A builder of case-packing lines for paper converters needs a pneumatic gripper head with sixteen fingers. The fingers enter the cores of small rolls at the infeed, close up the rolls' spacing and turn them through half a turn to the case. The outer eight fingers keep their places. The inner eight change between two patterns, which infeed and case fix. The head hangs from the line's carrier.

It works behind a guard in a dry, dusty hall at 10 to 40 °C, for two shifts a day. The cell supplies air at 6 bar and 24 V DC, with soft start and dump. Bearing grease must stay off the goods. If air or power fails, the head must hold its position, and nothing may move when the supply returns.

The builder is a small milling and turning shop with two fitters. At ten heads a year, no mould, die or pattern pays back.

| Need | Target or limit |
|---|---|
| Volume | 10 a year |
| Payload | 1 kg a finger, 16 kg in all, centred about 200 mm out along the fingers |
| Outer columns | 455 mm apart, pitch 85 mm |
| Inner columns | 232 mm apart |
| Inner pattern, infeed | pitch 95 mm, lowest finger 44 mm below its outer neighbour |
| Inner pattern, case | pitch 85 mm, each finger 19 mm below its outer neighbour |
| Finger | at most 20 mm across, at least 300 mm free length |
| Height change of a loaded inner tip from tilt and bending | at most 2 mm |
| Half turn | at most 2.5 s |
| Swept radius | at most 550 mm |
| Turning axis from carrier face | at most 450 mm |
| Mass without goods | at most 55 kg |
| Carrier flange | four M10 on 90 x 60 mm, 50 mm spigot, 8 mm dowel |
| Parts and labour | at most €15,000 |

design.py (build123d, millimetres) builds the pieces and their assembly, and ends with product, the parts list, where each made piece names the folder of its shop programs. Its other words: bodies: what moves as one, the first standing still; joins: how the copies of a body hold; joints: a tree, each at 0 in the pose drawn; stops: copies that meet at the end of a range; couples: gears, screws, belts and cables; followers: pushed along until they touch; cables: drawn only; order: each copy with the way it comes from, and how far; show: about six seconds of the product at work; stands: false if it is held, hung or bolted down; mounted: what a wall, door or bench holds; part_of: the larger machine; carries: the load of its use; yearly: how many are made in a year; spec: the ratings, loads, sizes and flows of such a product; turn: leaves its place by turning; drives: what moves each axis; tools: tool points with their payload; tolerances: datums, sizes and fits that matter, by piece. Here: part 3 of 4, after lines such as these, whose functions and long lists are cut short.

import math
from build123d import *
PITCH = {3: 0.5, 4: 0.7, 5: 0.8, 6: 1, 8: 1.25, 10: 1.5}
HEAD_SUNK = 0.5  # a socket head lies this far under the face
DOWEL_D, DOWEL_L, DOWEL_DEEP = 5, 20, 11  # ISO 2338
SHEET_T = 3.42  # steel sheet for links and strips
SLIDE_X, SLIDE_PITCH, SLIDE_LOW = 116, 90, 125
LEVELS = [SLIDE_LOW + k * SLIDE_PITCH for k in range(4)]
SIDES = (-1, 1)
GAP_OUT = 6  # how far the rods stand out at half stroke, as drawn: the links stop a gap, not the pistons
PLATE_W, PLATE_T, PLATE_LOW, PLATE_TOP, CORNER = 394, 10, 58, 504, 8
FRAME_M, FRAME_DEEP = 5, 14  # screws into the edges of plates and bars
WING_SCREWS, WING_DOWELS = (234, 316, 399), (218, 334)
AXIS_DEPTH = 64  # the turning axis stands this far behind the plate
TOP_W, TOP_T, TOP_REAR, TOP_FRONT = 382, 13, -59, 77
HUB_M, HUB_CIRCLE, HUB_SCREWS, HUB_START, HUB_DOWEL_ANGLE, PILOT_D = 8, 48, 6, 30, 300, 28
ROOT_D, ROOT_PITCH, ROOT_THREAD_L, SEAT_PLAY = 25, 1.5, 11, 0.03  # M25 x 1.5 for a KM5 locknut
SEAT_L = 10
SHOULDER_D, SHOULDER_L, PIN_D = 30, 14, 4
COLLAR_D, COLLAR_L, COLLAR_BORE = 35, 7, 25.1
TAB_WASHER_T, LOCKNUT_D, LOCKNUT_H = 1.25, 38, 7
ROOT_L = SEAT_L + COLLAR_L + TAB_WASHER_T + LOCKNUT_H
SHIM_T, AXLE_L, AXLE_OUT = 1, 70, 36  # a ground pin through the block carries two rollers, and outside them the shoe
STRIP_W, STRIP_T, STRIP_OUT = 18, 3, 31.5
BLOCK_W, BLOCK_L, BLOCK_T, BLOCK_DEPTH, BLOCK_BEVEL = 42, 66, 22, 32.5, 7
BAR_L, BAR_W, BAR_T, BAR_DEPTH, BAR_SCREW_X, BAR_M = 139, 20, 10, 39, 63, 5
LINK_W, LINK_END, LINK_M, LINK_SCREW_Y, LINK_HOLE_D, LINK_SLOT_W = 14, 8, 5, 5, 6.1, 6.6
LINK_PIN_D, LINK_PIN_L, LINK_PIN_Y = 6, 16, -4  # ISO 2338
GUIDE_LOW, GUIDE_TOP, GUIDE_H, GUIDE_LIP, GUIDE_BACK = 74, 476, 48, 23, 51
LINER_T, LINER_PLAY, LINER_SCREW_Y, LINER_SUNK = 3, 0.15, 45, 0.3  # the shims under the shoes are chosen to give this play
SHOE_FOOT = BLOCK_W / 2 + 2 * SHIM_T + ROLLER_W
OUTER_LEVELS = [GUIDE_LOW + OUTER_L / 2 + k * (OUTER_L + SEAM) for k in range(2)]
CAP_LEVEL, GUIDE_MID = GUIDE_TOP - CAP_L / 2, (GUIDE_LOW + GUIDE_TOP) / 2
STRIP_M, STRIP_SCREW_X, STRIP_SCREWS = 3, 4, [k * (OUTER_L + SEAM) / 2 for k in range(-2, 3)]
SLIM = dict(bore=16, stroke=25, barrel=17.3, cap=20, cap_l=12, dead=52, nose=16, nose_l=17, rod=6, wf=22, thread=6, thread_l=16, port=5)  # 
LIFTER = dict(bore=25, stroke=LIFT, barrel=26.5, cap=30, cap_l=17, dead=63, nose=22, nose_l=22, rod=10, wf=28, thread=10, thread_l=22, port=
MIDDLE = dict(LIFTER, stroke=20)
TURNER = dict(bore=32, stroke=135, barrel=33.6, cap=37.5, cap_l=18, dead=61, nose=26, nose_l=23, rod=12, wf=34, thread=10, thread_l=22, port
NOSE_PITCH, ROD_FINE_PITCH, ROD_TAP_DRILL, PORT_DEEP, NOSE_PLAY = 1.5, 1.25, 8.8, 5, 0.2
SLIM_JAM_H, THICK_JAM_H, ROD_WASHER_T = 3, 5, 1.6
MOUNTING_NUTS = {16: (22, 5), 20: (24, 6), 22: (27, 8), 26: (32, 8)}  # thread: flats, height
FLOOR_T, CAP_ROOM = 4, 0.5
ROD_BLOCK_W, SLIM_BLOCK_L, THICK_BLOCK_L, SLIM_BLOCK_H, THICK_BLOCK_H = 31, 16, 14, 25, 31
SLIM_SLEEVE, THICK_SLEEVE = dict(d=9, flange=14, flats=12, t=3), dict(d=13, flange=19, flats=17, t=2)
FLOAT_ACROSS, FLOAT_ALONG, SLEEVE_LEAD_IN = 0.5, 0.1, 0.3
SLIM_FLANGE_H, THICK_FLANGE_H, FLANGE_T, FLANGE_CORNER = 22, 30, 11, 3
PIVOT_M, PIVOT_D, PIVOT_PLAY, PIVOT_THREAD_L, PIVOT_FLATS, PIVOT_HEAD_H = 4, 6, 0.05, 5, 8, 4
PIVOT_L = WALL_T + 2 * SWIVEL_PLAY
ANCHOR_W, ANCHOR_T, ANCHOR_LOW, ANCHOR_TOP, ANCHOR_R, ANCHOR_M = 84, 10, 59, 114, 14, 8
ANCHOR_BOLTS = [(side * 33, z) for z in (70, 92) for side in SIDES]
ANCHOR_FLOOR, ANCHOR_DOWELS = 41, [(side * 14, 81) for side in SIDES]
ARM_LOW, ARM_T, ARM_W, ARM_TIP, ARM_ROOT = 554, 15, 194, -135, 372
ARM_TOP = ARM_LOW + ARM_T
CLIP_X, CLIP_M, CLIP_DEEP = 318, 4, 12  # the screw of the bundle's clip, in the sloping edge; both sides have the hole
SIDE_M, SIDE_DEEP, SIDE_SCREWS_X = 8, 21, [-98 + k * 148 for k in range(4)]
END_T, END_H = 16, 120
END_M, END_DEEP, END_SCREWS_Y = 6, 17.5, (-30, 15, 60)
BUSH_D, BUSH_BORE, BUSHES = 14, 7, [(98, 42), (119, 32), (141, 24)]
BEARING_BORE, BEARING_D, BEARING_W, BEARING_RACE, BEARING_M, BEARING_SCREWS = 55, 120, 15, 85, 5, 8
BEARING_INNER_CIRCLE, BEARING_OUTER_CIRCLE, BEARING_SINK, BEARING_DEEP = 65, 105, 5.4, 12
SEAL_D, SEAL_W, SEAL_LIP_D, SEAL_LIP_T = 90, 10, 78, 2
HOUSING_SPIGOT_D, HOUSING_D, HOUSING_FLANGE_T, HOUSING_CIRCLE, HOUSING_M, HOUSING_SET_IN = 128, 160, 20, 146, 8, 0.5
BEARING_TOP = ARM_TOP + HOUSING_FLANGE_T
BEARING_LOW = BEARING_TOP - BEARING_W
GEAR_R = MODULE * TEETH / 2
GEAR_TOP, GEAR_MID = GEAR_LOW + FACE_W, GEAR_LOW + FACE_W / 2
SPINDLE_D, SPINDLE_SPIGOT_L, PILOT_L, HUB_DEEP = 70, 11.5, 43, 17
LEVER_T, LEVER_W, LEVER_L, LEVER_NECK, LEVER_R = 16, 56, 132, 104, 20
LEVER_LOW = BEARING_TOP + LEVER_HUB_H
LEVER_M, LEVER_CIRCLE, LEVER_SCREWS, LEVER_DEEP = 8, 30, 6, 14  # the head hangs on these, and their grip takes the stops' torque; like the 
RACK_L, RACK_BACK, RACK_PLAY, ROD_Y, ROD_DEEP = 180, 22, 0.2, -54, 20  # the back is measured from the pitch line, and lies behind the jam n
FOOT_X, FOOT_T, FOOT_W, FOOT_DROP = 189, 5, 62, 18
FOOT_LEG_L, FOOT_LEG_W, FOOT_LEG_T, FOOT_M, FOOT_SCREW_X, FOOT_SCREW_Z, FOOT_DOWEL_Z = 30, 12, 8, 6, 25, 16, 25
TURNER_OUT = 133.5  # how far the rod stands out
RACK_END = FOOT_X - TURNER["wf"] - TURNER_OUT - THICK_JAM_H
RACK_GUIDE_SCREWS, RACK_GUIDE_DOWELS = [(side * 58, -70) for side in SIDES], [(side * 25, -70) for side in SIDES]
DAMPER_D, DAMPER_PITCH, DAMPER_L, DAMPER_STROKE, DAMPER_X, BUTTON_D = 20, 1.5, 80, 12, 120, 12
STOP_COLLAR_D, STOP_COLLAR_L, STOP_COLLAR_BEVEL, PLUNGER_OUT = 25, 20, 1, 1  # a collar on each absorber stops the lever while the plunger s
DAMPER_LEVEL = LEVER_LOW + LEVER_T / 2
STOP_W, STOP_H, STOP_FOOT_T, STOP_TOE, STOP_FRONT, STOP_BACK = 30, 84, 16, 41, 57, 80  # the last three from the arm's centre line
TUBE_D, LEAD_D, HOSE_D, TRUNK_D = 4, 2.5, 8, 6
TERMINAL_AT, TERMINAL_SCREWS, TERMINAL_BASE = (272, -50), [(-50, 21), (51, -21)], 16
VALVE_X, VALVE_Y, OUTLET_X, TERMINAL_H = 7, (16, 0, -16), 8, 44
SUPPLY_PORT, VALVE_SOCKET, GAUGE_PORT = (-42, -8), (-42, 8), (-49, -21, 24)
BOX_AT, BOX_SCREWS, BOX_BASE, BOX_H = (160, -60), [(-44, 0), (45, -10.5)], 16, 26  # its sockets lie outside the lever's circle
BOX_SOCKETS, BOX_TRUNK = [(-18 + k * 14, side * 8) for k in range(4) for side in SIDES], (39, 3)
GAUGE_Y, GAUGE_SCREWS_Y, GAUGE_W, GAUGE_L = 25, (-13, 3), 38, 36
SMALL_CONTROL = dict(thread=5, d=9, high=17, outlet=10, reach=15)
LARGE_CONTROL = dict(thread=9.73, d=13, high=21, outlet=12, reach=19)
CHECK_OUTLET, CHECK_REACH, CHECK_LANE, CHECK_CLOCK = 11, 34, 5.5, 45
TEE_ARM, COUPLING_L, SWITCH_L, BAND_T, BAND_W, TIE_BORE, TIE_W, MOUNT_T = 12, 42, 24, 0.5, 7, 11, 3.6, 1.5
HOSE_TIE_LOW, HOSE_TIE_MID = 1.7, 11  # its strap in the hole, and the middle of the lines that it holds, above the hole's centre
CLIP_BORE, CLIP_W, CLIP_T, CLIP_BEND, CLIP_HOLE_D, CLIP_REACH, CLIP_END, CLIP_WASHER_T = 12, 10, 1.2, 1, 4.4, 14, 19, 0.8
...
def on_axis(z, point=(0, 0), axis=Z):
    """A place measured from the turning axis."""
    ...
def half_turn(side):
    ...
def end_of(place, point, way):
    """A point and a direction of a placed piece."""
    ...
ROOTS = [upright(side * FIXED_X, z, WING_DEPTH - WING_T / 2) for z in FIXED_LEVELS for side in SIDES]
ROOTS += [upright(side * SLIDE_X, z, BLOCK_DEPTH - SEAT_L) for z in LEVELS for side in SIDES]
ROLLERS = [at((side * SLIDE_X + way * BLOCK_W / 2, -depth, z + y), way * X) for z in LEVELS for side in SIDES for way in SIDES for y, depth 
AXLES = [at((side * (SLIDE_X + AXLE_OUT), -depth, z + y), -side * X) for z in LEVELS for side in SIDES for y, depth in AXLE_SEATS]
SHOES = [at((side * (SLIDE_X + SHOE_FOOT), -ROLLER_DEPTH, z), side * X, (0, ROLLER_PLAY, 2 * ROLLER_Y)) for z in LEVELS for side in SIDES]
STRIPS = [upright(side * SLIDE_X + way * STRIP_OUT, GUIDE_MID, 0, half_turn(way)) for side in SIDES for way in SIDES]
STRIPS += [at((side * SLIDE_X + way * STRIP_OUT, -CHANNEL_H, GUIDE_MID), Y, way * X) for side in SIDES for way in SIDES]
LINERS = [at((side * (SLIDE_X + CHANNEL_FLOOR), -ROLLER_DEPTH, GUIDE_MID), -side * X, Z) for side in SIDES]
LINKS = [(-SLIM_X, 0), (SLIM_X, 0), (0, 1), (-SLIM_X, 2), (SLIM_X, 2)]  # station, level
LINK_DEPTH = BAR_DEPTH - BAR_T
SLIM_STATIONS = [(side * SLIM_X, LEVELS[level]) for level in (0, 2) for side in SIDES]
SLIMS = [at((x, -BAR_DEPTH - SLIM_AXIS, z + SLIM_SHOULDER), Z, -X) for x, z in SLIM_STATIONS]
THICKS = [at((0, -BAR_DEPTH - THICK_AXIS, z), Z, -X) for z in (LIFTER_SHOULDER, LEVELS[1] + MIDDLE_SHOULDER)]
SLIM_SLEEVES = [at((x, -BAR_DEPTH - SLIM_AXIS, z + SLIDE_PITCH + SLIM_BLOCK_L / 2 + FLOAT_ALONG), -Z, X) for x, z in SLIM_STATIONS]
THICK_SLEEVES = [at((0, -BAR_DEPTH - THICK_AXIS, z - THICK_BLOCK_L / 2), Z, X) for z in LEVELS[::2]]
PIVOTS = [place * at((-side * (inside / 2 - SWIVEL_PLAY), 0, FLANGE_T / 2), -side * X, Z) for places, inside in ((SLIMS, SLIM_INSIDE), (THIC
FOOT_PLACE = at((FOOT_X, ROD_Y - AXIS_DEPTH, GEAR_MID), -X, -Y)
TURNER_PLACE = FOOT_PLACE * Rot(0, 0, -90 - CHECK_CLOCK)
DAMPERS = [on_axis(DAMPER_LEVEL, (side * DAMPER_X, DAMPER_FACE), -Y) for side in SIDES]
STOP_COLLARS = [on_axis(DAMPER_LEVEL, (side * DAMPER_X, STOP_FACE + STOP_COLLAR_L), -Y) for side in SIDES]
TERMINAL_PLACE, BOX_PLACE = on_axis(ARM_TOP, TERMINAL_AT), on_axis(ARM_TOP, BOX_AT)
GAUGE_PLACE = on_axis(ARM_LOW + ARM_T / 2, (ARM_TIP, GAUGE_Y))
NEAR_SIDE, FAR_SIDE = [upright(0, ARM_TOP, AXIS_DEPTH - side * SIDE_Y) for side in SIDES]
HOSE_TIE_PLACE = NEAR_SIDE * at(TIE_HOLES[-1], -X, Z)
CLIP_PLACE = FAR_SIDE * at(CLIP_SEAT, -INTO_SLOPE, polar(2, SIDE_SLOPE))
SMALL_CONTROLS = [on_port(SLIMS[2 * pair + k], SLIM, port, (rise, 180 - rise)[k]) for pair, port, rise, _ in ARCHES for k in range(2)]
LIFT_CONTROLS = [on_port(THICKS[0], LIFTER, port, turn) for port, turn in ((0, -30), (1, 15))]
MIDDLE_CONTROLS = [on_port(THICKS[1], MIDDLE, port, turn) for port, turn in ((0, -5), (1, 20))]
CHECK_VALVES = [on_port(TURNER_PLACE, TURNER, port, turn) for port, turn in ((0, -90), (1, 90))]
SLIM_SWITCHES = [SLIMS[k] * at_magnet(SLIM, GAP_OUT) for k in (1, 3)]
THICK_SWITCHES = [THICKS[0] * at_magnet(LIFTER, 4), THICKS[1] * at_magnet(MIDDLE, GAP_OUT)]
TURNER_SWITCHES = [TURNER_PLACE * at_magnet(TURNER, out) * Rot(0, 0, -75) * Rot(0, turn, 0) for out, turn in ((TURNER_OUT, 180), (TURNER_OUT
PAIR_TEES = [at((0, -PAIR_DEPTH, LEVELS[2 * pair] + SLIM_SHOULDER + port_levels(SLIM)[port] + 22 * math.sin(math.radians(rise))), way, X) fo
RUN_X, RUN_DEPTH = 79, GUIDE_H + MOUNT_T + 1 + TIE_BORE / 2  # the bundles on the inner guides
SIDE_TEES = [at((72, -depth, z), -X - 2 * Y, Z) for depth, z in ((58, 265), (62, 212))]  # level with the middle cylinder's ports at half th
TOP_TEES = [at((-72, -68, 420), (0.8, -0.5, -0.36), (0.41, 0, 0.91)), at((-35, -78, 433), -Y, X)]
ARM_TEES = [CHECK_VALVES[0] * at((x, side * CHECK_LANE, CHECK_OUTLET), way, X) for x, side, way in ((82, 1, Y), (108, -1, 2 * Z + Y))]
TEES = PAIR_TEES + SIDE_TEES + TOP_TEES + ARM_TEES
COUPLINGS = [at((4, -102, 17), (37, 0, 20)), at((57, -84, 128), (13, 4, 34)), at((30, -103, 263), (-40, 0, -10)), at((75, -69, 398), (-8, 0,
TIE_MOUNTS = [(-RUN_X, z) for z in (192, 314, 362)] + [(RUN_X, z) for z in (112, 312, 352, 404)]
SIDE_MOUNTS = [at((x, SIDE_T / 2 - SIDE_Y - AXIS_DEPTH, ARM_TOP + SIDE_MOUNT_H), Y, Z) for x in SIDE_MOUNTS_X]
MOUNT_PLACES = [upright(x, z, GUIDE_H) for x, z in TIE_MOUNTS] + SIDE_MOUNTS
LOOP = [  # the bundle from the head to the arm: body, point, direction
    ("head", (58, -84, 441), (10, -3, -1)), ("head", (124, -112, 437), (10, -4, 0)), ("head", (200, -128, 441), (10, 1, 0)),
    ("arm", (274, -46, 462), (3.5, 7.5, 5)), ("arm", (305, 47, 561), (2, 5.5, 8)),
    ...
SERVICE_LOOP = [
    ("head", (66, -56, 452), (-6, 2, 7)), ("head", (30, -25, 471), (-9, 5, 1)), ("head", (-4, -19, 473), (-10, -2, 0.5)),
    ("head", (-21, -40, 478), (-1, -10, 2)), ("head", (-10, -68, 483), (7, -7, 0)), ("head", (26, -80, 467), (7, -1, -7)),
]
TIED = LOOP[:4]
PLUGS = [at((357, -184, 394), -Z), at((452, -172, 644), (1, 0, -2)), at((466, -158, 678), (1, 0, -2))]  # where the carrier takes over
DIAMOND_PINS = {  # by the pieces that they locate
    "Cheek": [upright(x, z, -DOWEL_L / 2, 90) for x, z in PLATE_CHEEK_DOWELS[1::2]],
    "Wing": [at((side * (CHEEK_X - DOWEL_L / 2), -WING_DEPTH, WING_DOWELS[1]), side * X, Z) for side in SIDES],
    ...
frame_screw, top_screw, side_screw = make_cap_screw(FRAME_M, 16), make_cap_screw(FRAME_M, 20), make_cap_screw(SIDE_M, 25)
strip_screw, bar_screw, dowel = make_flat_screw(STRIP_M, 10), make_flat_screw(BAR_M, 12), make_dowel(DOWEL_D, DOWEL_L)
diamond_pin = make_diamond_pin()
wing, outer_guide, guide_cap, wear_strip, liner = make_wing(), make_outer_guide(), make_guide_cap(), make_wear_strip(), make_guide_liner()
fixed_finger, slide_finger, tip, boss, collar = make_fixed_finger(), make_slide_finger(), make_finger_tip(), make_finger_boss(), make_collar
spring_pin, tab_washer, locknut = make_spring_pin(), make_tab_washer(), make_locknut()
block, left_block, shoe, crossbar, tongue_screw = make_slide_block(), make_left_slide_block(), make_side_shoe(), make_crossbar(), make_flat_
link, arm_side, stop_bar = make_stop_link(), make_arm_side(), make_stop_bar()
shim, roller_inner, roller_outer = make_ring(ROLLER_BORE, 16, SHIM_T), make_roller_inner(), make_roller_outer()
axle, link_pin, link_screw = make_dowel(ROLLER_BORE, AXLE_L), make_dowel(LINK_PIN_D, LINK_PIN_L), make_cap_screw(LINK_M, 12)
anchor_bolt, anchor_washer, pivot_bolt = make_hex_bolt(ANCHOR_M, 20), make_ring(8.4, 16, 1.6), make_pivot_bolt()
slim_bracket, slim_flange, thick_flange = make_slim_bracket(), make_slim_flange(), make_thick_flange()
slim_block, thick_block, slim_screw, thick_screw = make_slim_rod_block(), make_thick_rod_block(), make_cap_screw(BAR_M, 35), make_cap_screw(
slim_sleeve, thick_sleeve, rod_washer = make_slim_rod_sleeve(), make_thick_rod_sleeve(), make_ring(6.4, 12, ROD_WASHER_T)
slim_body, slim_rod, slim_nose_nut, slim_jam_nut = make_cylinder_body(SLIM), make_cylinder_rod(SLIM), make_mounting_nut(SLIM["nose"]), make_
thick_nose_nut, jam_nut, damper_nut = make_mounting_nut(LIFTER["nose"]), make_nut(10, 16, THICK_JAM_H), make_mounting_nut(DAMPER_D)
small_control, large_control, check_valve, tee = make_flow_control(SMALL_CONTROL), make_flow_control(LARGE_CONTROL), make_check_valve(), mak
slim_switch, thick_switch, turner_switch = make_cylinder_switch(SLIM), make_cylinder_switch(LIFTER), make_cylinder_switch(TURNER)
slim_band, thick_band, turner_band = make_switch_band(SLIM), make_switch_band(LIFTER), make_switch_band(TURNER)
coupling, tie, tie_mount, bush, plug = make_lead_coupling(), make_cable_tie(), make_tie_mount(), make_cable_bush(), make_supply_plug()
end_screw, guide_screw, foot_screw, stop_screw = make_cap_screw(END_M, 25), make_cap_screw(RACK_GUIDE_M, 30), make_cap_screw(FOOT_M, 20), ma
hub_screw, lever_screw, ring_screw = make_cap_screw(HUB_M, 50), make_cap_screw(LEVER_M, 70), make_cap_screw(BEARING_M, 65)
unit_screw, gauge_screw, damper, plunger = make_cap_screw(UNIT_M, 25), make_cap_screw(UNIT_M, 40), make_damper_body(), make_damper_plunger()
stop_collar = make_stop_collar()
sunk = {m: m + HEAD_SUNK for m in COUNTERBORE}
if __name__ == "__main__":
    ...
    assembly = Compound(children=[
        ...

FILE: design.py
        *[place * wear_strip for place in STRIPS],  # Wear strip
        *[place * Pos(STRIP_SCREW_X, y, STRIP_T) * strip_screw for place in STRIPS for y in STRIP_SCREWS],  # Strip screw
        upright(-SLIDE_X, 0, 0) * make_left_inner_guide(),  # Left inner guide-1
        upright(SLIDE_X, 0, 0) * make_right_inner_guide(),  # Right inner guide-1
        *[upright(side * SLIDE_X, z, 0, half_turn(side)) * outer_guide for side in SIDES for z in OUTER_LEVELS],  # Outer guide
        *[upright(side * SLIDE_X, CAP_LEVEL, 0, half_turn(side)) * guide_cap for side in SIDES],  # Guide cap
        *[place * liner for place in LINERS],  # Guide liner
        *[place * Pos(x, y, LINER_T - LINER_SUNK) * strip_screw for place in LINERS for x, y in LINER_HOLES],  # Liner screw
        *[from_front(x, z, PLATE_T - sunk[FRAME_M]) * frame_screw for x, z in PLATE_GUIDE_SCREWS],  # Guide screw
        *[from_front(x, z, -DOWEL_L / 2) * dowel for x, z in PLATE_GUIDE_DOWELS[::2]],  # Guide dowel
        *[root * Pos(0, 0, -SHOULDER_L) * fixed_finger for root in ROOTS[:8]],  # Fixed finger
        *[root * Pos(0, 0, -SHOULDER_L) * slide_finger for root in ROOTS[8:]],  # Slide finger
        *[root * Pos(0, 0, TUBE_END - SHOULDER_L) * tip for root in ROOTS[8:]],  # Finger tip
        *[root * boss for root in ROOTS],  # Finger boss
        *[root * at((0, 0, -SHOULDER_L / 2), X) * spring_pin for root in ROOTS],  # Finger pin
        *[root * Pos(0, 0, SEAT_L) * collar for root in ROOTS],  # Collar
        *[root * Pos(0, 0, SEAT_L + COLLAR_L) * tab_washer for root in ROOTS],  # Tab washer
        *[root * Pos(0, 0, ROOT_L - LOCKNUT_H) * locknut for root in ROOTS],  # Locknut
        *[upright(-SLIDE_X, z, BLOCK_DEPTH) * left_block for z in LEVELS],  # Left slide block
        *[upright(SLIDE_X, z, BLOCK_DEPTH) * block for z in LEVELS],  # Slide block
        *[place * shim for place in ROLLERS],  # Roller shim
        *[place * Pos(0, 0, SHIM_T) * roller_inner for place in ROLLERS],  # Roller inner ring
        *[place * Pos(0, 0, SHIM_T) * roller_outer for place in ROLLERS],  # Roller outer ring
        *[place * axle for place in AXLES],  # Roller axle
        *[place * Pos(0, 0, AXLE_OUT - SHOE_FOOT) * shim for place in AXLES],  # Shoe shim
        *[place * shoe for place in SHOES],  # Side shoe
        *[upright(0, z, BAR_DEPTH) * crossbar for z in LEVELS],  # Crossbar
        *[upright(x, z, BAR_DEPTH) * tongue_screw for z in LEVELS for x, _ in BAR_ENDS],  # Crossbar screw
        *[upright(x, LEVELS[level], LINK_DEPTH - SHEET_T) * link for x, level in LINKS],  # Stop link
        *[from_front(x, LEVELS[level] + LINK_SCREW_Y, SHEET_T - LINK_DEPTH) * link_screw for x, level in LINKS],  # Link screw
        *[from_front(x, LEVELS[level] + LINK_PIN_Y, HEAD_SUNK - BAR_DEPTH) * link_pin for x, level in LINKS],  # Link dowel
        *[from_front(x, LEVELS[level] + LINK_PIN, HEAD_SUNK - BAR_DEPTH) * link_pin for x, level in LINKS],  # Link pin
        upright(0, 0, 0) * make_anchor(),  # Anchor-1
        from_front(*ANCHOR_DOWELS[0], -DOWEL_L / 2) * dowel,  # Anchor dowel-1
        *[upright(x, z, ANCHOR_T) * anchor_washer for x, z in ANCHOR_BOLTS],  # Anchor washer
        *[upright(x, z, ANCHOR_T + 1.6, 30) * anchor_bolt for x, z in ANCHOR_BOLTS],  # Anchor bolt
        *[upright(x, z, BAR_DEPTH) * slim_bracket for x, z in SLIM_STATIONS],  # Slim bracket
        upright(0, LEVELS[1], BAR_DEPTH) * make_thick_bracket(),  # Thick bracket-1
        *[upright(x + dx, z, BAR_DEPTH + FLOOR_T) * bar_screw for x, z in SLIM_STATIONS + [(0, LEVELS[1])] for dx, _ in MOUNT_HOLES],  # Bracket screw
        *[place * slim_body for place in SLIMS],  # Slim cylinder
        *[place * Pos(0, 0, GAP_OUT) * slim_rod for place in SLIMS],  # Slim piston rod
        *[place * slim_flange for place in SLIMS],  # Slim flange
        *[place * Pos(0, 0, FLANGE_T) * Rot(0, 0, 30) * slim_nose_nut for place in SLIMS],  # Slim nose nut
        *[place * Pos(0, 0, GAP_OUT + SLIM["wf"]) * slim_jam_nut for place in SLIMS],  # Slim jam nut
        *[place * Pos(0, 0, GAP_OUT + SLIM["wf"] + SLIM_JAM_H) * rod_washer for place in SLIMS],  # Slim rod washer
        *[place * slim_sleeve for place in SLIM_SLEEVES],  # Slim rod sleeve
        *[upright(x, z + SLIDE_PITCH, BAR_DEPTH) * slim_block for x, z in SLIM_STATIONS],  # Slim rod block
        *[upright(x + dx, z + SLIDE_PITCH, BAR_DEPTH + SLIM_BLOCK_H) * slim_screw for x, z in SLIM_STATIONS for dx, _ in MOUNT_HOLES],  # Slim block screw
        THICKS[0] * make_cylinder_body(LIFTER),  # Lift cylinder-1
        THICKS[0] * make_cylinder_rod(LIFTER),  # Lift piston rod-1
        THICKS[1] * make_cylinder_body(MIDDLE),  # Middle cylinder-1
        THICKS[1] * Pos(0, 0, GAP_OUT) * make_cylinder_rod(MIDDLE),  # Middle piston rod-1
        *[place * thick_flange for place in THICKS],  # Thick flange
        *[place * Pos(0, 0, FLANGE_T) * Rot(0, 0, 30) * thick_nose_nut for place in THICKS],  # Thick nose nut
        *[upright(0, z, BAR_DEPTH) * thick_block for z in LEVELS[::2]],  # Thick rod block
        *[place * thick_sleeve for place in THICK_SLEEVES],  # Thick rod sleeve
        *[place * Pos(0, 0, THICK_BLOCK_L + FLOAT_ALONG) * jam_nut for place in THICK_SLEEVES],  # Thick jam nut
        *[upright(dx, z, BAR_DEPTH + THICK_BLOCK_H) * thick_screw for z in LEVELS[::2] for dx, _ in MOUNT_HOLES],  # Thick block screw
        *[place * pivot_bolt for place in PIVOTS],  # Pivot bolt
        on_axis(ARM_LOW) * make_arm_plate(),  # Arm plate-1
        *[place * arm_side for place in (NEAR_SIDE, FAR_SIDE)],  # Arm side
        at((ARM_ROOT, -AXIS_DEPTH, ARM_LOW), X, Y) * make_end_plate(),  # End plate-1
        *[on_axis(ARM_LOW + sunk[SIDE_M], point, -Z) * side_screw for point in SIDE_SCREWS],  # Side screw
        *[on_axis(ARM_TOP - DOWEL_L / 2, point) * dowel for point in SIDE_DOWELS[1::2]],  # Side dowel
        *[on_axis(ARM_LOW + z, (ARM_ROOT + END_T - sunk[SIDE_M], y), X) * side_screw for y, z in END_SIDE_SCREWS],  # End side screw
        *[on_axis(ARM_LOW + z, (ARM_ROOT + END_T - sunk[END_M], y), X) * end_screw for y, z in END_PLATE_SCREWS],  # End screw
        *[on_axis(ARM_LOW + z, (ARM_ROOT - DOWEL_L / 2, y), X) * dowel for y, z in END_DOWELS],  # End dowel
        on_axis(ARM_TOP) * make_bearing_housing(),  # Bearing housing-1
        *[on_axis(ARM_LOW + sunk[HOUSING_M], point, -Z) * side_screw for point in HOUSING_HOLES],  # Housing screw
        on_axis(ARM_TOP + HOUSING_FOOT + SEAL_LIP_T) * make_shaft_seal(),  # Shaft seal-1
        on_axis(BEARING_LOW) * make_bearing_outer(),  # Bearing outer ring-1
        on_axis(BEARING_LOW) * make_bearing_inner(),  # Bearing inner ring-1

        *[on_axis(BEARING_TOP - BEARING_SINK, point) * top_screw for point in OUTER_RING_HOLES],  # Outer ring screw
        on_axis(GEAR_TOP) * make_spindle(),  # Spindle-1
        on_axis(BEARING_TOP) * make_lever_hub(),  # Lever hub-1
        on_axis(LEVER_LOW) * make_stop_lever(),  # Stop lever-1
        *[on_axis(LEVER_LOW + LEVER_T, point) * ring_screw for point in INNER_RING_HOLES],  # Inner ring screw
        *[on_axis(LEVER_LOW + LEVER_T, point) * lever_screw for point in LEVER_HOLES],  # Lever screw
        *[on_axis(z - DOWEL_L / 2, point) * dowel for z, point in ((GEAR_TOP + SPINDLE_H, SPINDLE_DOWEL), (LEVER_LOW, LEVER_DOWELS[0]))],  # Lever dowel
        on_axis(PLATE_TOP + TOP_T) * make_gear(),  # Gear-1
        on_axis(GEAR_TOP + DOWEL_L / 2 - 50, *HUB_DOWEL) * make_dowel(DOWEL_D, 50),  # Hub dowel-1
        *[on_axis(PLATE_TOP + sunk[HUB_M], point, -Z) * hub_screw for point in HUB_HOLES],  # Hub screw
        on_axis(GEAR_MID, (0, -GEAR_R)) * make_rack(),  # Rack-1
        on_axis(ARM_LOW) * make_rack_guide(),  # Rack guide-1
        *[on_axis(ARM_TOP, point) * guide_screw for point in RACK_GUIDE_SCREWS],  # Rack guide screw
        *[on_axis(ARM_LOW - DOWEL_L / 2, point) * dowel for point in RACK_GUIDE_DOWELS],  # Rack guide dowel
        FOOT_PLACE * make_cylinder_foot(),  # Cylinder foot-1
        *[on_axis(ARM_LOW - FOOT_LEG_T, point, -Z) * foot_screw for point in FOOT_SCREWS],  # Foot screw
        on_axis(ARM_LOW - FOOT_LEG_T, FOOT_DOWELS[0]) * dowel,  # Foot dowel-1
        TURNER_PLACE * make_cylinder_body(TURNER),  # Turn cylinder-1
        FOOT_PLACE * Pos(0, 0, TURNER_OUT) * make_cylinder_rod(TURNER),  # Turn piston rod-1
        FOOT_PLACE * Pos(0, 0, FOOT_T) * make_mounting_nut(TURNER["nose"]),  # Turn nose nut-1
        FOOT_PLACE * Pos(0, 0, TURNER_OUT + TURNER["wf"]) * Rot(0, 0, 30) * jam_nut,  # Rack jam nut-1
        *[on_axis(ARM_TOP, (side * DAMPER_X, 0)) * stop_bar for side in SIDES],  # Stop bar
        *[on_axis(ARM_TOP + STOP_FOOT_T, point) * stop_screw for point in STOP_SCREWS],  # Stop bar screw
        *[on_axis(ARM_TOP - DOWEL_L / 2, point) * dowel for point in STOP_DOWELS[::2]],  # Stop bar dowel
        *[place * diamond_pin for places in DIAMOND_PINS.values() for place in places],  # Diamond pin
        *[place * damper for place in DAMPERS],  # Shock absorber
        *[place * Pos(0, 0, out) * plunger for place, out in zip(DAMPERS, (PLUNGER_OUT, DAMPER_STROKE))],  # Absorber plunger
        *[on_axis(DAMPER_LEVEL, (side * DAMPER_X, STOP_FRONT), -Y) * damper_nut for side in SIDES],  # Absorber nut
        *[place * stop_collar for place in STOP_COLLARS],  # Stop collar
        *[place * Rot(180, 0, 0) * damper_nut for place in STOP_COLLARS],  # Stop collar nut
        TERMINAL_PLACE * make_valve_terminal(),  # Valve terminal-1
        BOX_PLACE * make_sensor_box(),  # Sensor box-1
        *[on_axis(ARM_TOP + TERMINAL_BASE, point) * unit_screw for point in UNIT_SCREWS],  # Unit screw
        GAUGE_PLACE * make_pressure_switch(),  # Pressure switch-1
        *[GAUGE_PLACE * at((7 - GAUGE_W, y, 0), -X) * gauge_screw for y in GAUGE_SCREWS_Y],  # Pressure switch screw
        *[on_axis(ARM_LOW, point) * bush for point in BUSHES],  # Cable bush
        *[place * small_control for place in SMALL_CONTROLS],  # Slim flow control
        *[place * large_control for place in LIFT_CONTROLS],  # Lift flow control
        *[place * large_control for place in MIDDLE_CONTROLS],  # Middle flow control
        *[place * check_valve for place in CHECK_VALVES],  # Check valve
        *[place * tee for place in TEES],  # Tee
        *[place * slim_switch for place in SLIM_SWITCHES],  # Slim switch
        *[place * thick_switch for place in THICK_SWITCHES],  # Thick switch
        *[place * turner_switch for place in TURNER_SWITCHES],  # Turn switch
        *[place * slim_band for place in SLIM_SWITCHES],  # Slim switch band
        *[place * thick_band for place in THICK_SWITCHES],  # Thick switch band
        *[place * turner_band for place in TURNER_SWITCHES],  # Turn switch band
        *[place * coupling for place in COUPLINGS],  # Lead coupling
        *[place * tie_mount for place in MOUNT_PLACES],  # Tie mount
        *[at(point, way) * tie for _, point, way in TIED],  # Cable tie
        HOSE_TIE_PLACE * make_hose_tie(),  # Hose tie-1
        CLIP_PLACE * make_bundle_clip(),  # Bundle clip-1
        CLIP_PLACE * Pos(0, 0, CLIP_LEGS) * make_ring(4.3, 9, CLIP_WASHER_T),  # Clip washer-1
        CLIP_PLACE * Pos(0, 0, CLIP_LEGS + CLIP_WASHER_T) * make_cap_screw(CLIP_M, 12),  # Clip screw-1
        *[place * plug for place in PLUGS],  # Supply plug
    ])


# ---------------------------------------------------------------- tubes and leads

CARRIAGES = [f"carriage {k + 1}" for k in range(4)]
BLUE, GREY = "#1565d8 plastic", "#b4b6b4 plastic"


def line(d, finish, *stations):
    """A tube or lead through (body, point, direction); a station without direction takes that of its neighbours."""
    points = [Vector(station[1]) for station in stations]
    through = []
    for k, (body, _, *given) in enumerate(stations):
        way = Vector(given[0]) if given else (points[k] - points[k - 1]).normalized() + (points[k + 1] - points[k]).normalized()
        through.append([body, [round(v, 2) for v in points[k]], [round(v, 3) for v in way.normalized()]])
    return {"d": d, "finish": finish, "through": through}


def tube(*stations):
    return line(TUBE_D, BLUE, *stations)


def lead(*stations):
    return line(LEAD_D, GREY, *stations)


def out_of(body, place, point, way):
    return (body, *end_of(place, point, way))


def into(body, place, point, way):
    mouth, outward = end_of(place, point, way)
    return (body, mouth, -outward)


def via(body, *points):
    return [(body, point) for point in points]


def tee_arm(way):
    return way * TEE_ARM, way


def outlet(size):
    return (size["reach"], 0, size["outlet"]), X


def switch_end(size):
    return (0, switch_height(size), SWITCH_L / 2), Z


def check_port(side):
    return (CHECK_REACH, side * CHECK_LANE, CHECK_OUTLET), X


def valve_port(valve, side):
    return into("arm", TERMINAL_PLACE, (VALVE_X + side * OUTLET_X, VALVE_Y[valve], TERMINAL_H), Z)


def box_socket(k):
    return into("arm", BOX_PLACE, (*BOX_SOCKETS[k], BOX_H), Z)


def above(station, rise, aside, way):
    """A station over a socket, where the line bends down into it."""
    return ("arm", station[1] + Z * rise + Vector(aside), way)


def in_bundle(stations, lane):
    """One line's place in a bundle that follows these stations without twisting."""
    last = Vector(stations[0][2]).normalized()
    across, places = (Z - last * last.Z).normalized(), []
    for body, point, way in stations:
        way = Vector(way).normalized()
        across, last = across - (last + way) * across.dot(way) / (1 + last.dot(way)), way
        places.append((body, Vector(point) + across * lane[0] + way.cross(across) * lane[1], way))
    return places


def free_loop(lane):
    """The bundle that climbs from the head to the arm."""
    return in_bundle(LOOP, lane)


def service_loop(lane):
    """From the right run round the top of the bay, above the top carriage's highest place, and back to the bundle."""
    return in_bundle(LOOP[:1] + SERVICE_LOOP[::-1], lane)[:0:-1]


def on_run(side, z, lane):
    """In the ties on an inner guide; lane is the line's offset across and in depth."""
    return ("head", (side * RUN_X + lane[0], -RUN_DEPTH - lane[1], z), Z)


def right_run(lane, lowest):
    return [on_run(1, z, lane) for x, z in TIE_MOUNTS if x > 0 and z >= lowest]


def left_run(lane, lowest):
    return [on_run(-1, z, lane) for x, z in TIE_MOUNTS if x < 0 and z >= lowest]


TUBE_LANES = [(2.1, 2.1), (2.1, -2.1), (-2.1, 2.1), (-2.1, -2.1)]
LEAD_LANES = [(0, -4.8), (-4.8, 0), (0, 4.8), (4.8, 0)]


def air_lines():
    low, second, third = CARRIAGES[:3]
    lines = [tube(out_of(body, SMALL_CONTROLS[2 * k + j], *outlet(SMALL_CONTROL)), into(body, PAIR_TEES[k], *tee_arm(way)))
             for k, body in enumerate((low, low, third, third)) for j, way in enumerate((-X, X))]
    front, rear = TOP_TEES
    lines += [
        tube(out_of(low, PAIR_TEES[0], *tee_arm(Z)), (low, (-16, -99, 144), (-1, 0.1, -0.5)), ("head", (-46, -84, 144), (-1, 0.5, 0)), ("head", (-76, -62, 166), (-0.4, 0.3, 1)), *left_run((2.2, 1), 0), into("head", front, *tee_arm(-X))),
        tube(out_of(low, PAIR_TEES[1], *tee_arm(Z)), (low, (-18, -96, 131), (-1, 0, 0.25)), ("head", (-48, -84, 139), (-1, 0.5, 0.1)), ("head", (-79, -60, 162), (-0.3, 0.3, 1)), *left_run((-2.2, 0), 0), ("head", (-78, -57, 408)), ("head", (-68, -59, 432)), into("head", rear, *tee_arm(-X))),
        tube(out_of(third, PAIR_TEES[2], *tee_arm(Z)), (third, (-4, -75, 400)), ("head", (-15, -72, 435)), ("head", (-42, -74, 454), -X), into("head", front, *tee_arm(X))),
        tube(out_of(third, PAIR_TEES[3], *tee_arm(Z)), (third, (2, -93, 329)), (third, (-2, -96, 384)), ("head", (-3, -101, 416)), ("head", (-19, -106, 430)), into("head", rear, *tee_arm(Z))),
    ]
    for lane, side, start in zip(TUBE_LANES[2:], SIDES, ([out_of("head", front, *tee_arm(Z)), ("head", (-40, -86, 415)), ("head", (-12, -89, 430)), ("head", (20, -85, 441))], [out_of("head", rear, *tee_arm(X)), ("head", (14, -79, 448))])):
        lines.append(tube(*start, *free_loop(lane), above(valve_port(2, -side), 42, (4, 26, 0), (-0.3, -1, -0.8)), valve_port(2, -side)))
    # The middle cylinder travels 35 past its tees, so its tubes bow out rearward. Its front port is teed to the lift's rear port: it shuts as the lift rises
    raising, lowering = SIDE_TEES
    lines += [
        tube(out_of(second, MIDDLE_CONTROLS[0], *outlet(LARGE_CONTROL)), (second, (49, -94, 247), X + Z / 3 + Y / 8), into("head", raising, *tee_arm(Z))),
        tube(out_of(second, MIDDLE_CONTROLS[1], *outlet(LARGE_CONTROL)), (second, (48, -96, 199), X + Z / 5 + Y / 10), into("head", lowering, *tee_arm(Z))),
        tube(out_of("head", LIFT_CONTROLS[0], *outlet(LARGE_CONTROL)), ("head", (44, -80, 61), X - Z / 5 + Y / 4), ("head", (71, -64, 80)), on_run(1, 112, (-2.1, 0)), into("head", lowering, *tee_arm(-X))),
        tube(out_of("head", LIFT_CONTROLS[1], *outlet(LARGE_CONTROL)), ("head", (48, -81, 38)), ("head", (76, -66, 76)), on_run(1, 112, (2.1, 0)), ("head", (80, -54, 208), Z), into("head", raising, *tee_arm(-X))),
    ]
    starts = [out_of("head", raising, *tee_arm(X))], [out_of("head", lowering, *tee_arm(X)), ("head", (79, -61, 257))]
    for lane, side, start in zip(TUBE_LANES, SIDES, starts):
        run = right_run((side * 2.1, 0), 250) + service_loop(lane) + free_loop(lane)
        lines.append(tube(*start, *run, above(valve_port(1, -side), 32, (4, 22, 0), (-0.3, -1, -1)), valve_port(1, -side)))
    for side, cross in zip((1, -1), ARM_TEES):
        lines.append(tube(out_of("arm", CHECK_VALVES[0], *check_port(side)), into("arm", cross, *tee_arm(-X))))
        lines.append(tube(out_of("arm", CHECK_VALVES[1], *check_port(-side)), into("arm", cross, *tee_arm(X))))
    loops = (
        [(289, -161, 541), (303, -155, 545), (309, -139, 534), (306, -128, 518), (300, -104, 514), (280, -83, 520), (250, -76, 527), (195, -94, 528), (168, -70, 528)],
        [(313, -160, 510), (324, -161, 520), (328, -149, 529), (327, -134, 523), (323, -119, 514), (314, -99, 515), (292, -80, 523), (254, -70, 525), (196, -88, 533), (146, -58, 533)],
    )
    for side, cross, loop, (x, y) in zip(SIDES, ARM_TEES, loops, BUSHES[:0:-1]):
        bush = [("arm", (x, y - AXIS_DEPTH, z), Z) for z in (ARM_LOW - 6, ARM_TOP + 4)]
        lines.append(tube(out_of("arm", cross, *tee_arm(Z)), *via("arm", *loop), *bush, ("arm", (205, -52 + 4 * side, 622)), above(valve_port(0, side), 22, (-8, 18 + 3 * side, 0), (0.7, -1, -0.4)), valve_port(0, side)))
    lines.append(tube(out_of("arm", GAUGE_PLACE, (-18, -GAUGE_L / 2 - 9, 0), -Y), *along_side(0), ("arm", (150, -141, 602)), ("arm", (205, -140, 612), X), into("arm", TERMINAL_PLACE, GAUGE_PORT, Z)))
    return lines


def along_side(lane):
    """From the pressure switch round the arm's tip and through the tie mounts on its near side"""
    turn_in = via("arm", (-146 - 6 * lane, -86, 570 + 3 * lane), (-127 - lane, -108 + 2 * lane, 586 + 5 * lane))
    return turn_in + [out_of("arm", place, (4 * lane - 2, 0, RUN_DEPTH - GUIDE_H), Y) for place in SIDE_MOUNTS]


def switch_leads():
    low, second, third = CARRIAGES[:3]
    plug, socket = ((0, 0, 0), -Z), ((0, 0, COUPLING_L), Z)
    lines = [
        lead(out_of("head", THICK_SWITCHES[0], *switch_end(LIFTER)), *via("head", (-9, -86, 67), (-22, -94, 67), (-21, -100, 34), (-10, -102, 16)), into("head", COUPLINGS[0], *plug)),
        lead(out_of(low, SLIM_SWITCHES[0], *switch_end(SLIM)), *via(low, (36, -76, 154), (29, -90, 147), (36, -94, 125), (48, -87, 118)), into(low, COUPLINGS[1], *plug)),
        lead(out_of(second, THICK_SWITCHES[1], *switch_end(LIFTER)), *via(second, (10, -90, 244), (36, -99, 241), (49, -100, 256), (43, -102, 265)), into(second, COUPLINGS[2], *plug)),
        lead(out_of(third, SLIM_SWITCHES[1], *switch_end(SLIM)), *via(third, (45, -79, 335), (61, -89, 326), (71, -84, 316), (80, -78, 320)), ("head", (82, -70, 364)), into("head", COUPLINGS[3], *plug)),
    ]
    runs = [  # each with the station at which it joins the service loop
        ([out_of("head", COUPLINGS[0], *socket), ("head", (66, -84, 60)), on_run(1, 112, (0, 4)), ("head", (87, -62, 214)), *right_run((2, 3.6), 250)], 0),
        ([out_of(low, COUPLINGS[1], *socket), ("head", (83, -69, 229)), *right_run((-1, 3.8), 250)], 0),
        ([out_of(second, COUPLINGS[2], *socket), (second, (-40, -92, 244)), ("head", (-64, -66, 258)), *left_run((1, -3.6), 250), *via("head", (-75, -52, 432), (-50, -60, 469))], 4),
        ([out_of("head", COUPLINGS[3], *socket), ("head", (58, -58, 462))], 1),
    ]
    for k, ((run, joins), lane) in enumerate(zip(runs, LEAD_LANES)):
        down = above(box_socket(4 + k), 38 - 10 * (k % 2), (8, 20, 0), (-0.5, -1, -0.5))
        lines.append(lead(*run, *service_loop(lane)[joins:], *free_loop(lane), ("arm", (255, -62 - 3 * k, 664 - 4 * (k % 2))), down, box_socket(4 + k)))
    x, y = BUSHES[0]
    for side, place, start in zip(SIDES, TURNER_SWITCHES, ([(253, -104, 521), (255, -84, 528), (224, -70, 533)], [(317, -104, 519), (286, -84, 531), (228, -66, 534)])):
        bush = [("arm", (x + side * 1.4, y - AXIS_DEPTH, z), Z) for z in (ARM_LOW - 6, ARM_TOP + 4)]
        end = box_socket(2 + side)
        lines.append(lead(out_of("arm", place, *switch_end(TURNER)), *via("arm", *start, (170, -50 + 2 * side, 538), (120, -24 + 2 * side, 532)), *bush, ("arm", (112 + 2 * side, -42 + 2 * side, 594)), above(end, 16, (-6, 16, 0), (0.5, -1, 0)), end))
    lines.append(lead(out_of("arm", GAUGE_PLACE, (-30, -GAUGE_L / 2 - 9, 0), -Y), *along_side(1), above(box_socket(0), 14, (-12, -2, 0), (1, 0.2, 0)), box_socket(0)))
    return lines


def in_hose_tie(outward, up):
    return ("arm", (HOSE_TIE_PLACE * Pos(outward, HOSE_TIE_MID + up)).position, X + Z / 8)


def supply_lines():
    plug = (0, 0, 0), -Z
    hose = [*via("arm", (236, -134, 639)), in_hose_tie(-3.8, -0.3), *via("arm", (292, -152, 659), (320, -162, 669), (344, -170, 657), (351, -177, 600), (353, -180, 534))]
    sensors = [*via("arm", (202, -130, 628), (226, -149, 645)), in_hose_tie(4.4, -1.4), *via("arm", (289, -165, 660), (318, -168, 684), (388, -168, 732), (420, -170, 700))]
    valves = [*via("arm", (228, -116, 641), (239, -141, 654)), in_hose_tie(1.2, 4.8), *via("arm", (294, -158, 674), (324, -158, 701), (400, -158, 753), (436, -158, 726))]
    return [
        line(HOSE_D, "black rubber", out_of("arm", TERMINAL_PLACE, (*SUPPLY_PORT, TERMINAL_H), Z), *hose, into("arm", PLUGS[0], *plug)),
        line(TRUNK_D, GREY, out_of("arm", BOX_PLACE, (*BOX_TRUNK, BOX_H), Z), *sensors, into("arm", PLUGS[1], *plug)),
        line(TRUNK_D, GREY, out_of("arm", TERMINAL_PLACE, (*VALVE_SOCKET, TERMINAL_H), Z), *valves, into("arm", PLUGS[2], *plug)),
    ]


# ---------------------------------------------------------------- parts list


def made(name, material, finish):
    return {"folder": name.lower().replace(" ", "_"), "material": material, "finish": finish, **({"threads": FINE_THREADS[name]} if name in FINE_THREADS else {})}


def thread(male, d, pitch, start, end):
    """On the piece's own axis if start and end are heights."""
    start, end = [list(p) if isinstance(p, tuple) else [0, 0, p] for p in (start, end)]
    return {"male": male, "d": d, "pitch": pitch, "from": start, "to": end}


def bought(name, material, finish, grams, *threads, **more):
    return {"bought": name, "material": material, "finish": finish, "grams": grams, **({"threads": list(threads)} if threads else {}), **more}


def port_pitch(d):
    return PITCH.get(d, 0.907)  # M5, or G1/8


def cylinder(name, rod_name, size, grams, rod_grams):
    kind = f"double-acting round air cylinder {size['bore']} x {size['stroke']}, magnetic piston, 10 bar"
    cap = size["cap"] / 2
    ports = [thread(False, size["port"], port_pitch(size["port"]), (0, cap, z), (0, cap - PORT_DEEP, z)) for z in port_levels(size)]
    rod_thread = thread(True, size["thread"], PITCH[6] if size is SLIM else ROD_FINE_PITCH, size["wf"], size["wf"] + size["thread_l"])
    return {name: bought(kind, STAINLESS, "stainless steel", grams, thread(True, size["nose"], NOSE_PITCH, 0, size["nose_l"]), *ports), rod_name: bought(kind, STAINLESS, "chrome", rod_grams, rod_thread)}


def fitting(name, material, finish, grams, d):
    return bought(name, material, finish, grams, thread(True, d, port_pitch(d), 0, -4))


def cylinder_switch(name, what, size):
    kind = f"{what} 24 V with band clamp for a {size['bore']} cylinder"
    return {name: bought(kind, "PA6", "black plastic", 4), f"{name} band": bought(kind, "stainless spring steel 301", "blackened steel", round(0.09 * size["barrel"], 1), flexible=True)}


def mounting_nut(d, grams):
    return bought(f"mounting nut M{d} x {NOSE_PITCH}", STEEL, "zinc steel", grams, thread(False, d, NOSE_PITCH, 0, MOUNTING_NUTS[d][1]))


ALUMINIUM, STAINLESS, STEEL, C45, ACETAL = "aluminium 6061-T6", "stainless steel 304", "mild steel S235", "steel C45", "acetal (POM)"
ANODISED = "#b3b6b4 anodised aluminium"
SLEWING_RING = f"bolted crossed roller bearing {BEARING_BORE} x {BEARING_D} x {BEARING_W}, static 29.5 kN"
ABSORBER = f"low-speed hydraulic shock absorber M{DAMPER_D} x {DAMPER_PITCH}, stroke {DAMPER_STROKE}, 41 J, 180 to 910 kg from 0.06 m/s, 4 degrees of side load, spring return"
TWO_POINT = "magnetic switch with two taught points up to 50 apart,"
STANDARD = {
    "ISO4762 M4x12": ("Clip screw",), "ISO4762 M4x25": ("Unit screw",), "ISO4762 M4x40": ("Pressure switch screw",),
    "ISO4762 M5x12": ("Link screw",), "ISO4762 M5x16": ("Cheek screw", "Wing screw", "Guide screw"), "ISO4762 M5x20": ("Top screw", "Outer ring screw"),
    "ISO4762 M5x35": ("Slim block screw",), "ISO4762 M5x40": ("Thick block screw",), "ISO4762 M5x65": ("Inner ring screw",),
    "ISO4762 M6x20": ("Foot screw",), "ISO4762 M6x25": ("End screw", "Stop bar screw"), "ISO4762 M6x30": ("Rack guide screw",),
    "ISO4762 M8x25": ("Side screw", "End side screw", "Housing screw"), "ISO4762 M8x50": ("Hub screw",), "ISO4762 M8x70": ("Lever screw",),
    "ISO10642 M3x10": ("Strip screw", "Liner screw"), "ISO10642 M5x12": ("Bracket screw",), "ISO10642 M5x16": ("Crossbar screw",),
    "ISO4017 M8x20": ("Anchor bolt",), "ISO7089 M8": ("Anchor washer",), "ISO7089 M6": ("Slim rod washer",), "ISO7089 M4": ("Clip washer",),
    "ISO4035 M6": ("Slim jam nut",), "ISO4035 M10x1.25": ("Thick jam nut", "Rack jam nut"),
    "ISO2338 5x20": ("Cheek dowel", "Wing dowel", "Top dowel", "Guide dowel", "Anchor dowel", "Side dowel", "End dowel", "Lever dowel", "Rack guide dowel", "Foot dowel", "Stop bar dowel"),
    "ISO2338 5x50": ("Hub dowel",), "ISO2338 6x16": ("Link dowel", "Link pin"), "ISO2338 10x70": ("Roller axle",), "BEARING 6200": ("Roller inner ring", "Roller outer ring"),
}
DARK_SCREWS = ("Side screw", "Housing screw", "Hub screw", "Foot screw", "Anchor bolt")
FINE_THREADS = {
    "Finger boss": [thread(True, ROOT_D, ROOT_PITCH, ROOT_L - ROOT_THREAD_L, ROOT_L)],
    "Thick rod sleeve": [thread(False, LIFTER["thread"], ROD_FINE_PITCH, -THICK_SLEEVE["t"], THICK_BLOCK_L + FLOAT_ALONG)],
    "Rack": [thread(False, TURNER["thread"], ROD_FINE_PITCH, *[(x, ROD_Y + GEAR_R, 0) for x in (RACK_END, RACK_END - ROD_DEEP)])],
    "Stop bar": [thread(False, DAMPER_D, DAMPER_PITCH, *[(0, y, DAMPER_LEVEL - ARM_TOP) for y in (STOP_FRONT, STOP_BACK)])],
}
MADE = [
    (ALUMINIUM, ANODISED, ("Finger plate", "Left cheek", "Right cheek", "Wing", "Top plate", "Crossbar", "Anchor", "Slim bracket", "Thick bracket", "Slim rod block", "Thick rod block",
                           "Arm plate", "Arm side", "End plate", "Bearing housing", "Stop bar", "Lever hub")),
    (ALUMINIUM, "#d0d2cd anodised aluminium", ("Left inner guide", "Right inner guide")),
    (ALUMINIUM, "#b2b2ac anodised aluminium", ("Outer guide",)),
    (ALUMINIUM, "#94958f anodised aluminium", ("Guide cap", "Side shoe")),
    ("aluminium 7075-T6", "#a8a397 anodised aluminium", ("Slide block", "Left slide block")),
    (STAINLESS, "polished stainless steel", ("Fixed finger", "Slide finger", "Finger tip")),
    ("stainless steel 303", "stainless steel", ("Finger boss", "Collar", "Slim rod sleeve", "Thick rod sleeve")),
    (C45, "blackened steel", ("Wear strip", "Stop lever")),
    (C45, "steel", ("Spindle", "Gear", "Rack")),
    (STEEL, "zinc steel", ("Stop link", "Slim flange", "Thick flange", "Cylinder foot")),
    (ACETAL, "black plastic", ("Guide liner",)),
    (ACETAL, "#e4e2dc plastic", ("Rack guide",)),
    ("tool steel O1", "steel", ("Diamond pin",)),
]
PIECES = {
    **{name: made(name, material, finish) for material, finish, names in MADE for name in names},
    **{name: {"bought": size, "finish": "blackened steel" if name in DARK_SCREWS else "steel"} for size, names in STANDARD.items() for name in names},
    "Finger pin": bought(f"slotted spring pin ISO 8752 {PIN_D} x {SHOULDER_D - 2}", "stainless spring steel 301", "stainless steel", 1.7),
    "Tab washer": bought("tab washer MB5, DIN 5406", STEEL, "zinc steel", 6.4),
    "Locknut": bought("slotted locknut KM5, M25 x 1.5, DIN 981", C45, "zinc steel", 28, thread(False, ROOT_D, ROOT_PITCH, 0, LOCKNUT_H)),
    **{name: bought("shim ring 10 x 16 x 1, steel, DIN 988", STEEL, "steel", 0.96) for name in ("Roller shim", "Shoe shim")},
    "Pivot bolt": bought(f"hex head bolt with ground shoulder {PIVOT_D} x {PIVOT_L:.1f}, M{PIVOT_M}, 10.9", "alloy steel 42CrMo4", "zinc steel", 3, thread(True, PIVOT_M, PITCH[PIVOT_M], -0.8, -PIVOT_THREAD_L)),
    **cylinder("Slim cylinder", "Slim piston rod", SLIM, 74, 27.5),
    **cylinder("Lift cylinder", "Lift piston rod", LIFTER, 170, 88),
    **cylinder("Middle cylinder", "Middle piston rod", MIDDLE, 165, 85),
    **cylinder("Turn cylinder", "Turn piston rod", TURNER, 370, 230),
    "Slim nose nut": mounting_nut(SLIM["nose"], 8.5),
    "Thick nose nut": mounting_nut(LIFTER["nose"], 16),
    "Turn nose nut": mounting_nut(TURNER["nose"], 22),
    "Absorber nut": mounting_nut(DAMPER_D, 8.5),
    "Stop collar nut": mounting_nut(DAMPER_D, 8.5),
    "Shaft seal": bought(f"rotary shaft seal {SPINDLE_D} x {SEAL_D} x {SEAL_W}, type A, nbr", "rubber NBR", "black rubber", 55),
    "Bearing outer ring": bought(SLEWING_RING, "bearing steel 100Cr6", "steel", 631),
    "Bearing inner ring": bought(SLEWING_RING, "bearing steel 100Cr6", "steel", 369, *[thread(False, BEARING_M, PITCH[BEARING_M], (x, y, BEARING_W), (x, y, 0)) for x, y in INNER_RING_HOLES]),
    "Shock absorber": bought(ABSORBER, C45, "blackened steel", 125, thread(True, DAMPER_D, DAMPER_PITCH, 0, -DAMPER_L)),
    "Absorber plunger": bought(ABSORBER, C45, "chrome", 17),
    "Stop collar": bought(f"hardened stop collar M{DAMPER_D} x {DAMPER_PITCH}", C45, "blackened steel", 27, thread(False, DAMPER_D, DAMPER_PITCH, 0, STOP_COLLAR_L)),
    "Valve terminal": bought("valve terminal, three 5/3 exhaust-centre solenoid valves with two coils of 24 V 1 W each, two with piloted check valves, silenced exhausts, M12 socket", ALUMINIUM, "#8d9296 paint", 470),
    "Sensor box": bought("sensor distributor box, eight M8 sockets with two signals each, M16 trunk of 19 pins, 24 V", "PBT-GF30", "black plastic", 95),
    "Pressure switch": bought("pressure switch 1 to 10 bar, 24 V, push-in 4", ALUMINIUM, "#dcdcd8 paint", 60),
    "Cable bush": bought("push-in split cable bush 14 x 7", "rubber EPDM", "black rubber", 3.5),
    "Slim flow control": fitting("banjo flow control M5, push-in 4", "brass C360", "nickel", 11, SMALL_CONTROL["thread"]),
    "Lift flow control": fitting("banjo flow control G1/8, push-in 4", "brass C360", "nickel", 27, LARGE_CONTROL["thread"]),
    "Middle flow control": fitting("banjo flow control G1/8, polymer body, push-in 4", "PBT-GF30", "black plastic", 14, LARGE_CONTROL["thread"]),
    "Check valve": fitting("pilot-operated check valve G1/8 with flow control, push-in 4", ALUMINIUM, "#b9ad8e paint", 32, TURNER["port"]),
    "Tee": bought("push-in tee 4", "PBT-GF30", "black plastic", 3.5),
    **cylinder_switch("Slim switch", TWO_POINT, SLIM),
    **cylinder_switch("Thick switch", TWO_POINT, LIFTER),
    **cylinder_switch("Turn switch", "reed switch", TURNER),
    "Lead coupling": bought("M8 plug and socket, four pins, 24 V", "TPU", "#2a2a2a plastic", 9),
    "Tie mount": bought("adhesive tie mount 19 x 19 with cable tie, pa66", "PA6", "natural white nylon", 1, flexible=True),
    "Cable tie": bought("cable tie 3.6 x 140, pa66", "PA6", "natural white nylon", 0.25, flexible=True),
    "Hose tie": bought("cable tie 3.6 x 140, pa66, black", "PA6", "black plastic", 0.35, flexible=True),
    "Bundle clip": bought("nylon P-clip 12 mm, 10 wide, M4, black", "PA6", "black plastic", 0.95, flexible=True),
    "Supply plug": bought("line plug, M12 or quick coupling", "brass C360", "nickel", 25),
}


# ---------------------------------------------------------------- bodies, joins and order


def copies(name, *numbers):
    return [f"{name}-{number}" for number in numbers]


def first(name, count, start=1):
    return copies(name, *range(start, start + count))


def diamond_pins(*located):
    uses = [use for use, places in DIAMOND_PINS.items() for _ in places]
    return copies("Diamond pin", *[k + 1 for k, use in enumerate(uses) if use in located])


def finger_set(root):
    """Rod, boss and pin, then collar, washer and nut of one root."""
    rod = f"Fixed finger-{root}" if root <= 8 else f"Slide finger-{root - 8}"
    return [rod] + [f"{name}-{root}" for name in ("Finger boss", "Finger pin", "Collar", "Tab washer", "Locknut")]


def block_of(number):
    """The blocks are counted from the bottom, left and right in turn."""
    return f"{'Left slide' if number % 2 else 'Slide'} block-{(number + 1) // 2}"


def axle_of(roller):
    return f"Roller axle-{(roller - 1) // 4 * 2 + (roller - 1) % 2 + 1}"


def links_on(level):
    return [k + 1 for k, (_, own) in enumerate(LINKS) if own == level]


def pins_in(level):
    """What is pressed into a crossbar: the dowels of its own links, and the pins that run in those of the crossbar below."""
    return copies("Link dowel", *links_on(level)) + copies("Link pin", *links_on(level - 1))


def pairs_of(name, *numbers):
    """The two screws, bolts or pins of each of these pieces."""
    return copies(name, *[2 * number - k for number in numbers for k in (1, 0)])

def slim_pair(pair):
    """What stands on a carriage with a pair of slim cylinders, and what their rods carry on the next."""
    both = (2 * pair + 1, 2 * pair + 2)
    standing = [copy for name in ("Slim bracket", "Slim cylinder", "Slim flange", "Slim nose nut") for copy in copies(name, *both)]
    standing += pairs_of("Bracket screw", *both) + pairs_of("Pivot bolt", *both) + first("Slim flow control", 4, 4 * pair + 1) + copies("Tee", *both) + copies("Slim switch", pair + 1) + copies("Slim switch band", pair + 1)
    return standing, [copy for name in ("Slim piston rod", "Slim jam nut", "Slim rod washer", "Slim rod block", "Slim rod sleeve") for copy in copies(name, *both)] + pairs_of("Slim block screw", *both)


def thick_rod_end(number, rod):
    return [rod, f"Thick rod sleeve-{number}", f"Thick rod block-{number}", f"Thick jam nut-{number}", *pairs_of("Thick block screw", number)]


def carriage(level):
    own = [f"Crossbar-{level + 1}", block_of(2 * level + 1), block_of(2 * level + 2), *finger_set(9 + 2 * level), *finger_set(10 + 2 * level)]
    counts = {"Crossbar screw": 2, "Finger tip": 2, "Side shoe": 2, "Roller axle": 4, "Shoe shim": 4, "Roller shim": 8, "Roller inner ring": 8}
    own += [copy for name, count in counts.items() for copy in first(name, count, count * level + 1)]
    own += copies("Stop link", *links_on(level)) + copies("Link screw", *links_on(level)) + pins_in(level)
    middle = ["Thick bracket-1", "Middle cylinder-1", "Thick flange-2", "Thick nose nut-2", "Thick switch-2", "Thick switch band-2", "Lead coupling-3", *pairs_of("Bracket screw", 5), *pairs_of("Pivot bolt", 6), *first("Middle flow control", 2)]
    drive = [slim_pair(0)[0] + thick_rod_end(1, "Lift piston rod-1") + ["Lead coupling-2"], slim_pair(0)[1] + middle, slim_pair(1)[0] + thick_rod_end(2, "Middle piston rod-1"), slim_pair(1)[1]]
    return own + drive[level]


HEAD_COUNTS = {
    "Finger plate": 1, "Left cheek": 1, "Right cheek": 1, "Wing": 2, "Top plate": 1, "Cheek screw": len(PLATE_CHEEK_SCREWS), "Cheek dowel": 2,
    "Wing screw": 2 * len(WING_SCREWS), "Wing dowel": 2, "Top screw": len(TOP_SCREWS), "Top dowel": 1,
    "Wear strip": len(STRIPS), "Strip screw": len(STRIPS) * len(STRIP_SCREWS),
    "Left inner guide": 1, "Right inner guide": 1, "Outer guide": 4, "Guide cap": 2, "Guide liner": 2, "Liner screw": 2 * len(LINER_HOLES), "Guide screw": len(PLATE_GUIDE_SCREWS),
    "Guide dowel": len(PLATE_GUIDE_DOWELS) // 2, "Anchor": 1, "Anchor dowel": 1,
    "Anchor washer": 4, "Anchor bolt": 4, "Lift cylinder": 1, "Thick flange": 1, "Thick nose nut": 1, "Thick switch": 1, "Thick switch band": 1, "Lift flow control": 2, "Tie mount": len(TIE_MOUNTS), "Cable tie": 3,
    "Bearing inner ring": 1, "Spindle": 1, "Lever hub": 1, "Stop lever": 1, "Inner ring screw": BEARING_SCREWS, "Lever screw": LEVER_SCREWS, "Lever dowel": 2, "Gear": 1, "Hub dowel": 1, "Hub screw": HUB_SCREWS,
}


def every(name):
    return first(name, HEAD_COUNTS[name])


BODIES = {
    "arm": ["Arm plate-1"],
    "head": [copy for name in HEAD_COUNTS for copy in every(name)] + [copy for root in range(1, 9) for copy in finger_set(root)] + pairs_of("Pivot bolt", 5) + first("Tee", 4, 5) + copies("Lead coupling", 1, 4)
    + diamond_pins("Cheek", "Wing", "Top", "Guide", "Anchor", "Lever"),
    "rack": ["Rack-1", "Turn piston rod-1", "Rack jam nut-1"],
    **{name: carriage(level) for level, name in enumerate(CARRIAGES)},
    **{f"roller {k + 1}": [f"Roller outer ring-{k + 1}"] for k in range(len(ROLLERS))},
    "near plunger": ["Absorber plunger-1"],
    "far plunger": ["Absorber plunger-2"],
}
PIN_PAIRS = {  # what each pair of a dowel and a diamond pin is pressed into
    "Cheek": ["Finger plate-1"] * 2, "Wing": ["Left cheek-1", "Right cheek-1"], "Top": ["Top plate-1"], "Guide": ["Finger plate-1"] * HEAD_COUNTS["Guide dowel"],
    "Anchor": ["Finger plate-1"], "Side": ["Arm plate-1"] * 2, "Foot": ["Arm plate-1"], "Stop bar": ["Arm plate-1"] * 2,
}
DOWELLED = {
    **{f"{name} dowel": hosts for name, hosts in PIN_PAIRS.items()}, "End dowel": ["End plate-1"] * 2, "Rack guide dowel": ["Arm plate-1"] * 2,
    "Lever dowel": ["Spindle-1", "Lever hub-1"], "Hub dowel": ["Gear-1"], "Roller axle": [block_of(k // 2 + 1) for k in range(len(AXLES))],
}
JOINS = [[copy, boss, how] for root in range(1, 17) for rod, boss, pin, *_ in [finger_set(root)] for copy, how in ((rod, "glue"), (pin, "press"))]
JOINS += [[f"{name}-{k + 1}", host, "press"] for name, hosts in DOWELLED.items() for k, host in enumerate(hosts)]
JOINS += [[pin, host, "press"] for name, hosts in {**PIN_PAIRS, "Housing": ["Arm plate-1"] * 2, "Lever": ["Lever hub-1"]}.items() for pin, host in zip(diamond_pins(name), hosts)]
JOINS += [[pin, f"Crossbar-{level + 1}", "press"] for level in range(4) for pin in pins_in(level)]
JOINS += [[f"Roller inner ring-{k + 1}", axle_of(k + 1), "press"] for k in range(len(ROLLERS))]
JOINS += [[f"Side shoe-{k // 2 + 1}", f"Roller axle-{k + 1}", "press"] for k in range(len(AXLES))]
JOINS += [[f"Finger tip-{k}", f"Slide finger-{k}", "weld"] for k in range(1, 9)]
JOINS += [["Hose tie-1", "Arm side-1", "tie"], ["Shaft seal-1", "Bearing housing-1", "press"]] + [[bush, "Arm plate-1", "press"] for bush in first("Cable bush", len(BUSHES))]
